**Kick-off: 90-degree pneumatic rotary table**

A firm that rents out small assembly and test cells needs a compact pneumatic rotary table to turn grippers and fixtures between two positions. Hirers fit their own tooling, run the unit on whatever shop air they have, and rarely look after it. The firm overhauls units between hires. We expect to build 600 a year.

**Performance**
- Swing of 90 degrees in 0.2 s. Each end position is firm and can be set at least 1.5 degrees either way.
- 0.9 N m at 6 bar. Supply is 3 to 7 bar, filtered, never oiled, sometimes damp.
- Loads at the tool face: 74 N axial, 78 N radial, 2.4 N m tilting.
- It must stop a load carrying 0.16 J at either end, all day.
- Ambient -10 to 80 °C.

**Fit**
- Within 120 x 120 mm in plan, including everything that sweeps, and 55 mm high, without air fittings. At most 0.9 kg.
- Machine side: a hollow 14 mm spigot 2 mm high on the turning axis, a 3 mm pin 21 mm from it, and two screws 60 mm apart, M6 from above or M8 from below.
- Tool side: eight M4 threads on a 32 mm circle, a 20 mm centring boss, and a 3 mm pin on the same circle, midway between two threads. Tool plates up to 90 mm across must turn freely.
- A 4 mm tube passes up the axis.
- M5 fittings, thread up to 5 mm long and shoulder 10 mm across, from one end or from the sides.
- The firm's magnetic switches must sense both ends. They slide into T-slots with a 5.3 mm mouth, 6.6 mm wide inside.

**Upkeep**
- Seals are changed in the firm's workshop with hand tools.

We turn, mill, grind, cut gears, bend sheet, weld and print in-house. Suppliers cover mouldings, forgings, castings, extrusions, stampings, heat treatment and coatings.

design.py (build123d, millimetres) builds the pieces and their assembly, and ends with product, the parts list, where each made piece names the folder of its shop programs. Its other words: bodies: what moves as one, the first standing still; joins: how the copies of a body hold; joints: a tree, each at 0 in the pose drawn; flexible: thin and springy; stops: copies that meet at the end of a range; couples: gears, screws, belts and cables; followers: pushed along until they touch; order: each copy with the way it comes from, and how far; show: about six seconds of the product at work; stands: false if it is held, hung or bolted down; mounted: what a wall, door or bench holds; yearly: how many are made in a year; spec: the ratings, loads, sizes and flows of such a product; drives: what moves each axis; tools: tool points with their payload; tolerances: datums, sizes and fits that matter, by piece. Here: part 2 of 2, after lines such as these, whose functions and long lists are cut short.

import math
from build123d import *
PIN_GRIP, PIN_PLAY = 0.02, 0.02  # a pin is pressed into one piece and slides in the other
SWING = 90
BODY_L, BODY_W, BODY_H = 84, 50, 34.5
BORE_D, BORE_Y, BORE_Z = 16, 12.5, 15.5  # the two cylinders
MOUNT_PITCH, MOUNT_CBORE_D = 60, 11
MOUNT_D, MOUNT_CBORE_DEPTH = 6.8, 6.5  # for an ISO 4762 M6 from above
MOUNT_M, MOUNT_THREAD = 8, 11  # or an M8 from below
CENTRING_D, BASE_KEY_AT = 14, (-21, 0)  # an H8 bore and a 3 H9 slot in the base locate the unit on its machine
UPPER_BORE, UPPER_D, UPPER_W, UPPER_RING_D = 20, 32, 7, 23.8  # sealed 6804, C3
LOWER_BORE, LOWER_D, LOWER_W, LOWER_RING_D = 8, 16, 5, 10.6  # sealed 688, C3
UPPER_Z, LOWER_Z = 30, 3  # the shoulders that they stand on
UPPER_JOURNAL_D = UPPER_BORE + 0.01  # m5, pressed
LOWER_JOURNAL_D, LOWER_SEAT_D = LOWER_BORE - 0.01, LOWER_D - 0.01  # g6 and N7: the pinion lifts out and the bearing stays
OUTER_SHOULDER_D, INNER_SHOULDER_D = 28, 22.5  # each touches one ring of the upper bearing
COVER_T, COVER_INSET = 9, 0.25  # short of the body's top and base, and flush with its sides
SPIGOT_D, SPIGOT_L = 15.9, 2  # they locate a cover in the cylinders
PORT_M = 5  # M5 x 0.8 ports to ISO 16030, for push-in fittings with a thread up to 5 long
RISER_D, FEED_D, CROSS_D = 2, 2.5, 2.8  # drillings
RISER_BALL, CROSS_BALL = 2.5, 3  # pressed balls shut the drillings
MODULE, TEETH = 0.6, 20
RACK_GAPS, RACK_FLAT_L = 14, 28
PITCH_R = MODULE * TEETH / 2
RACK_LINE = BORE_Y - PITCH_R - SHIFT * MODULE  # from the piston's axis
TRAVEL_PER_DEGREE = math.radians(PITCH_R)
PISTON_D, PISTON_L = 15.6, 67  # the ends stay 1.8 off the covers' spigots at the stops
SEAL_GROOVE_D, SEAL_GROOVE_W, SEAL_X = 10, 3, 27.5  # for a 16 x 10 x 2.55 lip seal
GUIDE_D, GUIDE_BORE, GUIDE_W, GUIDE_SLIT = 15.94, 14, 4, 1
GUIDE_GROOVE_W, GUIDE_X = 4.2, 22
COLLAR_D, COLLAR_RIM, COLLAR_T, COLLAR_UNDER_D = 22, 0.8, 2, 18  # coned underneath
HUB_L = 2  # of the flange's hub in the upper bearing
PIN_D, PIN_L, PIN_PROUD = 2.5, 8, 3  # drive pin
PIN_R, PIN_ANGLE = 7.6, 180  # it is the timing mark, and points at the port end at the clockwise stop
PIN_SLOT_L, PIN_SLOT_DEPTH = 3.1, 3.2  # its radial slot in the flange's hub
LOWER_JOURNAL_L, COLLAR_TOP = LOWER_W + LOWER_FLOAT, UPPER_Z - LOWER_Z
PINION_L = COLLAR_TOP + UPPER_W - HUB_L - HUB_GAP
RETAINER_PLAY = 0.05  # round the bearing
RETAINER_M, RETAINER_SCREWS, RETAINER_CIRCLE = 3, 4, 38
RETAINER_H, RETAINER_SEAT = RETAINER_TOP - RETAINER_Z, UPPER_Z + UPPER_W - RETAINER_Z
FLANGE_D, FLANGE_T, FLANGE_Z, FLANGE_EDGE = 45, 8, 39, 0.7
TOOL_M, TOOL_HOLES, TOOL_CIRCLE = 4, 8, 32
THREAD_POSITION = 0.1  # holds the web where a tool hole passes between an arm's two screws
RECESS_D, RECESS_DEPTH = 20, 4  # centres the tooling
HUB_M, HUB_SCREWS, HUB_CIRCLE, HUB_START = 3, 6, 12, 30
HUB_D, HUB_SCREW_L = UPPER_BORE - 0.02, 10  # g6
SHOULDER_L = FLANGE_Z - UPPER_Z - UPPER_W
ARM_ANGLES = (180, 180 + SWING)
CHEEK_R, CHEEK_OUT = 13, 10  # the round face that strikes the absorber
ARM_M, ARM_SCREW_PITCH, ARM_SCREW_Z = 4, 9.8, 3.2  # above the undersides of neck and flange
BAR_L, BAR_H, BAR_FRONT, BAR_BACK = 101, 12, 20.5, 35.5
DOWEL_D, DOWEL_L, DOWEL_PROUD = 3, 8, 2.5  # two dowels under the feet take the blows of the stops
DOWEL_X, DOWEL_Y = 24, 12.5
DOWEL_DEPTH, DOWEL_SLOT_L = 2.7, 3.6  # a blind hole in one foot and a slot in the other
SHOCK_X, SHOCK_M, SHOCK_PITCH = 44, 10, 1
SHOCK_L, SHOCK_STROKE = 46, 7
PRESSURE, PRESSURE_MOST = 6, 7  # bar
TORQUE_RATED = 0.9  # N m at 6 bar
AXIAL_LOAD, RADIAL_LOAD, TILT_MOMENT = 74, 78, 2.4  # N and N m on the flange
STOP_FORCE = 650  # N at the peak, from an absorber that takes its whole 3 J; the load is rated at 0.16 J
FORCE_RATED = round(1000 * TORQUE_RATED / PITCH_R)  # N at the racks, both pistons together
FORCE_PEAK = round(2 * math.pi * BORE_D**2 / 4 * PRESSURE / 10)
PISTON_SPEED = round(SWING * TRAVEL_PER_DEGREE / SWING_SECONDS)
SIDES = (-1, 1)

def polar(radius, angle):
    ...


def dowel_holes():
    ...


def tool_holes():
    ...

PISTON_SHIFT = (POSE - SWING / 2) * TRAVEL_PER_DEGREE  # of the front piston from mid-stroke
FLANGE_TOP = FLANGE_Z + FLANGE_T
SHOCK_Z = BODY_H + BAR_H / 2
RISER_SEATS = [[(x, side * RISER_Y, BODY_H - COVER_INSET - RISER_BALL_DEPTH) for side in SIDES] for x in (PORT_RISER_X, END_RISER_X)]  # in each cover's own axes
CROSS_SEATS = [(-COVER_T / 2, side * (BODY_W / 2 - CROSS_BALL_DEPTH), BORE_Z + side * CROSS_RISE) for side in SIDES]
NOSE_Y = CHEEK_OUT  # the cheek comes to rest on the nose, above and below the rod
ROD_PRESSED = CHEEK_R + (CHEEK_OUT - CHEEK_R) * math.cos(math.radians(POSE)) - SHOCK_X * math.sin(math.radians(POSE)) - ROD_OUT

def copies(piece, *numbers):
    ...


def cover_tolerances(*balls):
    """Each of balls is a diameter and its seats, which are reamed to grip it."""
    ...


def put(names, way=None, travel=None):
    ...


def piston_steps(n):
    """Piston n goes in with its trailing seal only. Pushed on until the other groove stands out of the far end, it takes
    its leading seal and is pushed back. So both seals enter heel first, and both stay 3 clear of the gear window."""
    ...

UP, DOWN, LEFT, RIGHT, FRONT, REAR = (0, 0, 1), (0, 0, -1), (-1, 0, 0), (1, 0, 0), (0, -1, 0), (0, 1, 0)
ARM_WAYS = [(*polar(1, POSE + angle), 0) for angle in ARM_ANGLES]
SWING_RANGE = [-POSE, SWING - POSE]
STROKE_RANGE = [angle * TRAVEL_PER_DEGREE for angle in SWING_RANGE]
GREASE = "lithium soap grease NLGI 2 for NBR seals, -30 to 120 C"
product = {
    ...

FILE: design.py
    "joints": [
        {"name": "swing", "type": "hinge", "on": "housing", "moves": "table", "at": [0, 0, UPPER_Z], "axis": UP, "range": SWING_RANGE},
        {"name": "front stroke", "type": "slide", "on": "housing", "moves": "front piston", "at": [PISTON_SHIFT, -BORE_Y, BORE_Z], "axis": RIGHT,
         "range": STROKE_RANGE},
        {"name": "rear stroke", "type": "slide", "on": "housing", "moves": "rear piston", "at": [-PISTON_SHIFT, BORE_Y, BORE_Z], "axis": LEFT,
         "range": STROKE_RANGE},
        {"name": "left cushion", "type": "slide", "on": "housing", "moves": "left rod", "at": [-SHOCK_X, CHEEK_OUT, SHOCK_Z], "axis": REAR,
         "range": [-ROD_PRESSED, SHOCK_STROKE - ROD_PRESSED]},
        {"name": "right cushion", "type": "slide", "on": "housing", "moves": "right rod", "at": [SHOCK_X, CHEEK_OUT, SHOCK_Z], "axis": REAR,
         "range": [0, SHOCK_STROKE]},
    ],
    "couples": [
        {"follows": "swing", "drive": "front stroke", "ratio": 1 / TRAVEL_PER_DEGREE, "between": ["Pinion-1", "Rack piston-1"]},
        {"follows": "rear stroke", "drive": "swing", "ratio": TRAVEL_PER_DEGREE, "between": ["Rack piston-2", "Pinion-1"]},
    ],
    "followers": [
        {"joint": "left cushion", "between": ["Absorber rod-1", "Stop arm-1"], "toward": -1},
        {"joint": "right cushion", "between": ["Absorber rod-2", "Stop arm-2"], "toward": -1},
    ],
    # An absorber is screwed in or out to set its end of the swing, 1.3 degrees a turn, and locked by its nut.
    # That trims the swing from 84 to 94 degrees; stops and ranges are listed as set to 90
    "stops": [
        {"joint": "swing", "at": SWING_RANGE[0], "between": ["Stop arm-1", "Shock absorber-1"]},
        {"joint": "swing", "at": SWING_RANGE[1], "between": ["Stop arm-2", "Shock absorber-2"]},
    ],
    # The flange is the one axis: 0.9 N m rated and 1.45 N m before friction at 6 bar, 450 degrees a second.
    "drives": [{"joint": "front stroke", "by": ["Body-1", "Rack piston-1"], "rated": FORCE_RATED, "peak": FORCE_PEAK, "speed": PISTON_SPEED, "brake": False}],
    "tools": [{"on": "Flange-1", "at": [0, 0, FLANGE_TOP], "payload_kg": 7.5}],  # the rated axial load of 74 N
    "tolerances": {
        "Body": {"general": "ISO 2768-mK", "datums": [[BODY_L / 4, 0, 0], [LOWER_SEAT_D / 2, 0, LOWER_Z + LOWER_W / 2], [MOUNT_PITCH / 2, MOUNT_D / 2, BORE_Z]],
                 "features": [*[{"at": [BODY_L / 4, side * BORE_Y, BORE_Z], "size": "H7", "position": 0.05, "ra": 0.4} for side in SIDES],
                              {"at": [UPPER_D / 2, 0, (UPPER_Z + BODY_H) / 2], "size": "H7"},
                              {"at": [(UPPER_D + OUTER_SHOULDER_D) / 4, 0, UPPER_Z], "place": 0.025},
                              {"at": [0, -RETAINER_CIRCLE / 2, BODY_H], "place": 0.025},
                              {"at": [LOWER_SEAT_D / 2, 0, LOWER_Z + LOWER_W / 2], "size": [-0.013, 0.005]},
                              {"at": [CENTRING_D / 2, 0, LOWER_Z / 2], "size": "H8"},
                              *[{"at": [x, y, BODY_H - DOWEL_PROUD], "d": DOWEL_D - PIN_GRIP, "size": "H7", "position": 0.05} for x, y in dowel_holes()]]},
        "Pinion": {"general": "ISO 2768-mK", "datums": [[(UPPER_BORE + COLLAR_D) / 4, 0, COLLAR_TOP], [UPPER_JOURNAL_D / 2, 0, PINION_L - HUB_L]],
                   "features": [{"at": [UPPER_JOURNAL_D / 2, 0, PINION_L - HUB_L], "size": [-0.002, 0.007]},
                                {"at": [LOWER_JOURNAL_D / 2, 0, LOWER_W / 2], "size": [-0.004, 0.005]},
                                {"at": [*polar(PIN_R, PIN_ANGLE), PINION_L - HUB_L], "size": [0, 0.017], "position": 0.1}]},
        # The flat is held from the two guide grooves, and the teeth within 0.02 of the flat, over a pin: the rack line lies within 0.04.
        "Rack piston": {"general": "ISO 2768-fH", "datums": [[side * GUIDE_X, 0, GUIDE_BORE / 2] for side in SIDES],
                        "features": [*[{"at": [side * GUIDE_X, 0, GUIDE_BORE / 2], "size": "h7"} for side in SIDES],
                                     *[{"at": [side * SEAL_X, 0, SEAL_GROOVE_D / 2], "size": "h9"} for side in SIDES],
                                     {"at": [RACK_FLAT_L / 2 + 1, 0, PISTON_D / 2], "size": "h9"},
                                     {"at": [RACK_FLAT_L / 2 - 0.5, RACK_LINE + MODULE, 0], "place": 0.02}]},
        "Guide ring": {"general": "ISO 2768-mK", "datums": [[-(GUIDE_D + GUIDE_BORE) / 4, 0, GUIDE_W / 2], [-GUIDE_BORE / 2, 0, 0]],
                       "features": [{"at": [-GUIDE_D / 2, 0, 0], "size": "h9"}, {"at": [-GUIDE_BORE / 2, 0, 0], "size": "H9"}]},
        "Port cover": cover_tolerances((RISER_BALL, RISER_SEATS[0])),
        "End cover": cover_tolerances((RISER_BALL, RISER_SEATS[1]), (CROSS_BALL, CROSS_SEATS)),
        "Retainer ring": {"general": "ISO 2768-mK", "datums": [[RETAINER_CIRCLE / 2, 0, 0], [(UPPER_D + RETAINER_PLAY) / 2, 0, RETAINER_SEAT / 2]],
                          "features": [{"at": [(UPPER_D + OUTER_SHOULDER_D) / 4, 0, RETAINER_SEAT], "place": 0.05},
                                       {"at": [(UPPER_D + RETAINER_PLAY) / 2, 0, RETAINER_SEAT / 2], "size": "H9"}]},
        "Flange": {"general": "ISO 2768-mK", "datums": [[(HUB_D + INNER_SHOULDER_D) / 4, 0, -SHOULDER_L], [HUB_D / 2, 0, -SHOULDER_L - HUB_L / 2]],
                   "features": [{"at": [HUB_D / 2, 0, -SHOULDER_L - HUB_L / 2], "size": [0, 0.013]},
                                {"at": [RECESS_D / 2, 0, FLANGE_T - RECESS_DEPTH / 2], "size": "H9", "position": 0.05},
                                *[{"at": [x, y, FLANGE_T / 2], "d": TOOL_M, "position": THREAD_POSITION} for x, y in tool_holes()],
                                *[{"at": list(Vector(TOOL_CIRCLE / 2, side * ARM_SCREW_PITCH / 2, ARM_SCREW_Z).rotate(Axis.Z, angle)), "d": ARM_M, "position": THREAD_POSITION}
                                  for angle in ARM_ANGLES for side in SIDES],
                                {"at": [*polar(PIN_R + (PIN_SLOT_L - PIN_D - PIN_PLAY) / 2, PIN_ANGLE), -SHOULDER_L], "d": PIN_D + PIN_PLAY, "size": "H9", "position": 0.1}]},
        "Absorber bar": {"general": "ISO 2768-mK", "datums": [[0, BAR_BACK - 1, 0], [-DOWEL_X, DOWEL_Y + (DOWEL_D + PIN_PLAY) / 2, DOWEL_DEPTH / 2]],
                         "features": [{"at": [-DOWEL_X, DOWEL_Y, DOWEL_DEPTH / 2], "d": DOWEL_D + PIN_PLAY, "size": "H7"},
                                      {"at": [DOWEL_X + (DOWEL_SLOT_L - DOWEL_D - PIN_PLAY) / 2, DOWEL_Y, DOWEL_DEPTH / 2], "d": DOWEL_D + PIN_PLAY, "size": "H9"}]},
    },
    "stands": False,
    "mounted": ["Body-1"],
    # All screws go in with medium thread locker: M3 at 1 N m (the retainer's crosswise, at 0.5), M4 at 2.2, M5 at 4. The locknuts take 4 N m.
    # Bores, seals and teeth are greased for life, so the air may be dry.
    # Timing: a stepped key in each piston's slot seats on the body's end. It holds the rack upright and the piston at its depth, both
    # for the leading seal and for the pinion. With the drive pin toward the port end, the front piston lies 3.8 inside that end
    # and the rear one 3.8 inside the other.
    "order": [
        put(["Body-1"]),
        put(["Lower bearing inner ring-1", "Lower bearing outer ring-1"], UP, 40),
        put(copies("Bar dowel", 1, 2), UP, 10),
        *piston_steps(1),
        *piston_steps(2),
        {"group": "pinion", "steps": [put(["Pinion-1"]), put(["Drive pin-1"], UP, 10),
                                      put(["Upper bearing inner ring-1", "Upper bearing outer ring-1"], UP, 15)]},
        {**put(["@pinion"], UP, 40), "grease": f"1.5 g of {GREASE} on the racks, the teeth and the lower journal"},
        put(["Retainer ring-1"], UP, 10),
        put(copies("Retainer screw", *range(1, RETAINER_SCREWS + 1)), UP, 15),
        put(["Flange-1"], UP, 15),
        put(copies("Flange screw", *range(1, HUB_SCREWS + 1)), UP, 25),
        {"group": "port cover", "steps": [
            put(["Port cover-1"]), put(copies("Riser ball", 1, 2), UP, 5),
            *[step for n in (1, 2) for step in (
                {"group": f"plug {n}", "steps": [put(copies("Port plug", n)), put(copies("Plug O-ring", n), RIGHT, 6)]}, put([f"@plug {n}"], LEFT, 8))],
            put(copies("Bore O-ring", 1, 2), RIGHT, 5), put(copies("Gallery O-ring", 1, 2), RIGHT, 5)]},
        put(["@port cover"], LEFT, 15),
        put(copies("Cover screw", 1, 2, 3, 4), LEFT, 20),
        {"group": "end cover", "steps": [
            put(["End cover-1"]), put(copies("Riser ball", 3, 4), UP, 5), put(["Cross ball-1"], REAR, 5), put(["Cross ball-2"], FRONT, 5),
            put(copies("Bore O-ring", 3, 4), LEFT, 5), put(copies("Gallery O-ring", 3, 4), LEFT, 5)]},
        put(["@end cover"], RIGHT, 15),
        put(copies("Cover screw", 5, 6, 7, 8), RIGHT, 20),
        put(["Absorber bar-1"], UP, 20),
        put(copies("Bar screw", 1, 2), UP, 25),
        *[step for n, way in enumerate(ARM_WAYS, 1) for step in (put(copies("Stop arm", n), way, 10), put(copies("Arm screw", 2 * n - 1, 2 * n), way, 40))],
        *[put([f"Shock absorber-{n}", f"Absorber rod-{n}"], REAR, 40) for n in (1, 2)],
        put(copies("Locknut", 1, 2), REAR, 25),
        put(["Label-1"], LEFT, 10),
    ],
    "show": [
        {"move": {"front stroke": STROKE_RANGE[0]}, "seconds": 0.6},
        {"move": {"front stroke": STROKE_RANGE[1]}, "seconds": 1.5},
        {"move": {"front stroke": STROKE_RANGE[0]}, "seconds": 1.5},
        {"move": {"front stroke": STROKE_RANGE[1]}, "seconds": 1.2},
        {"move": {"front stroke": 0}, "seconds": 1.2},
    ],
    "spec": {
        "grams": 700,
        "celsius": [-10, 80],
        "mates": [["Flange-1", f"PCD {TOOL_CIRCLE}"], ["Port cover-1", f"M{PORT_M}"], ["Body-1", f"M{MOUNT_M}"]],
        "work": [{"drive": "front stroke", "by": "fluid", "out": "swing", "travel": SWING, "newtons": 1000 * TORQUE_RATED, "rated": FORCE_PEAK}],
        "loads": [{"on": "Flange-1", "newtons": AXIAL_LOAD, "way": DOWN, "at": [0, 0, FLANGE_TOP]},
                  {"on": "Flange-1", "newtons": RADIAL_LOAD, "way": FRONT, "at": [0, 0, FLANGE_TOP]},
                  {"on": "Flange-1", "newtons": round(2000 * TILT_MOMENT / FLANGE_D), "way": DOWN, "at": [FLANGE_D / 2, 0, FLANGE_TOP]},
                  {"on": "Shock absorber-1", "newtons": STOP_FORCE, "way": REAR, "at": [-SHOCK_X, NOSE_Y, SHOCK_Z]},
                  {"joint": "swing", "newton_metres": FORCE_PEAK * PRESSURE_MOST / PRESSURE * PITCH_R / 1000},
                  {"in": "Body-1", "bar": PRESSURE_MOST}],
        "flows": [{"of": "air", "bar": PRESSURE_MOST, "bore": RISER_D, "in": [-(BODY_L + COVER_T) / 2, side * (BODY_W / 2 - 1), BORE_Z],
                   "out": [BODY_L / 2 - SPIGOT_L - 1, -side * BORE_Y, BORE_Z]} for side in SIDES],
    },
}
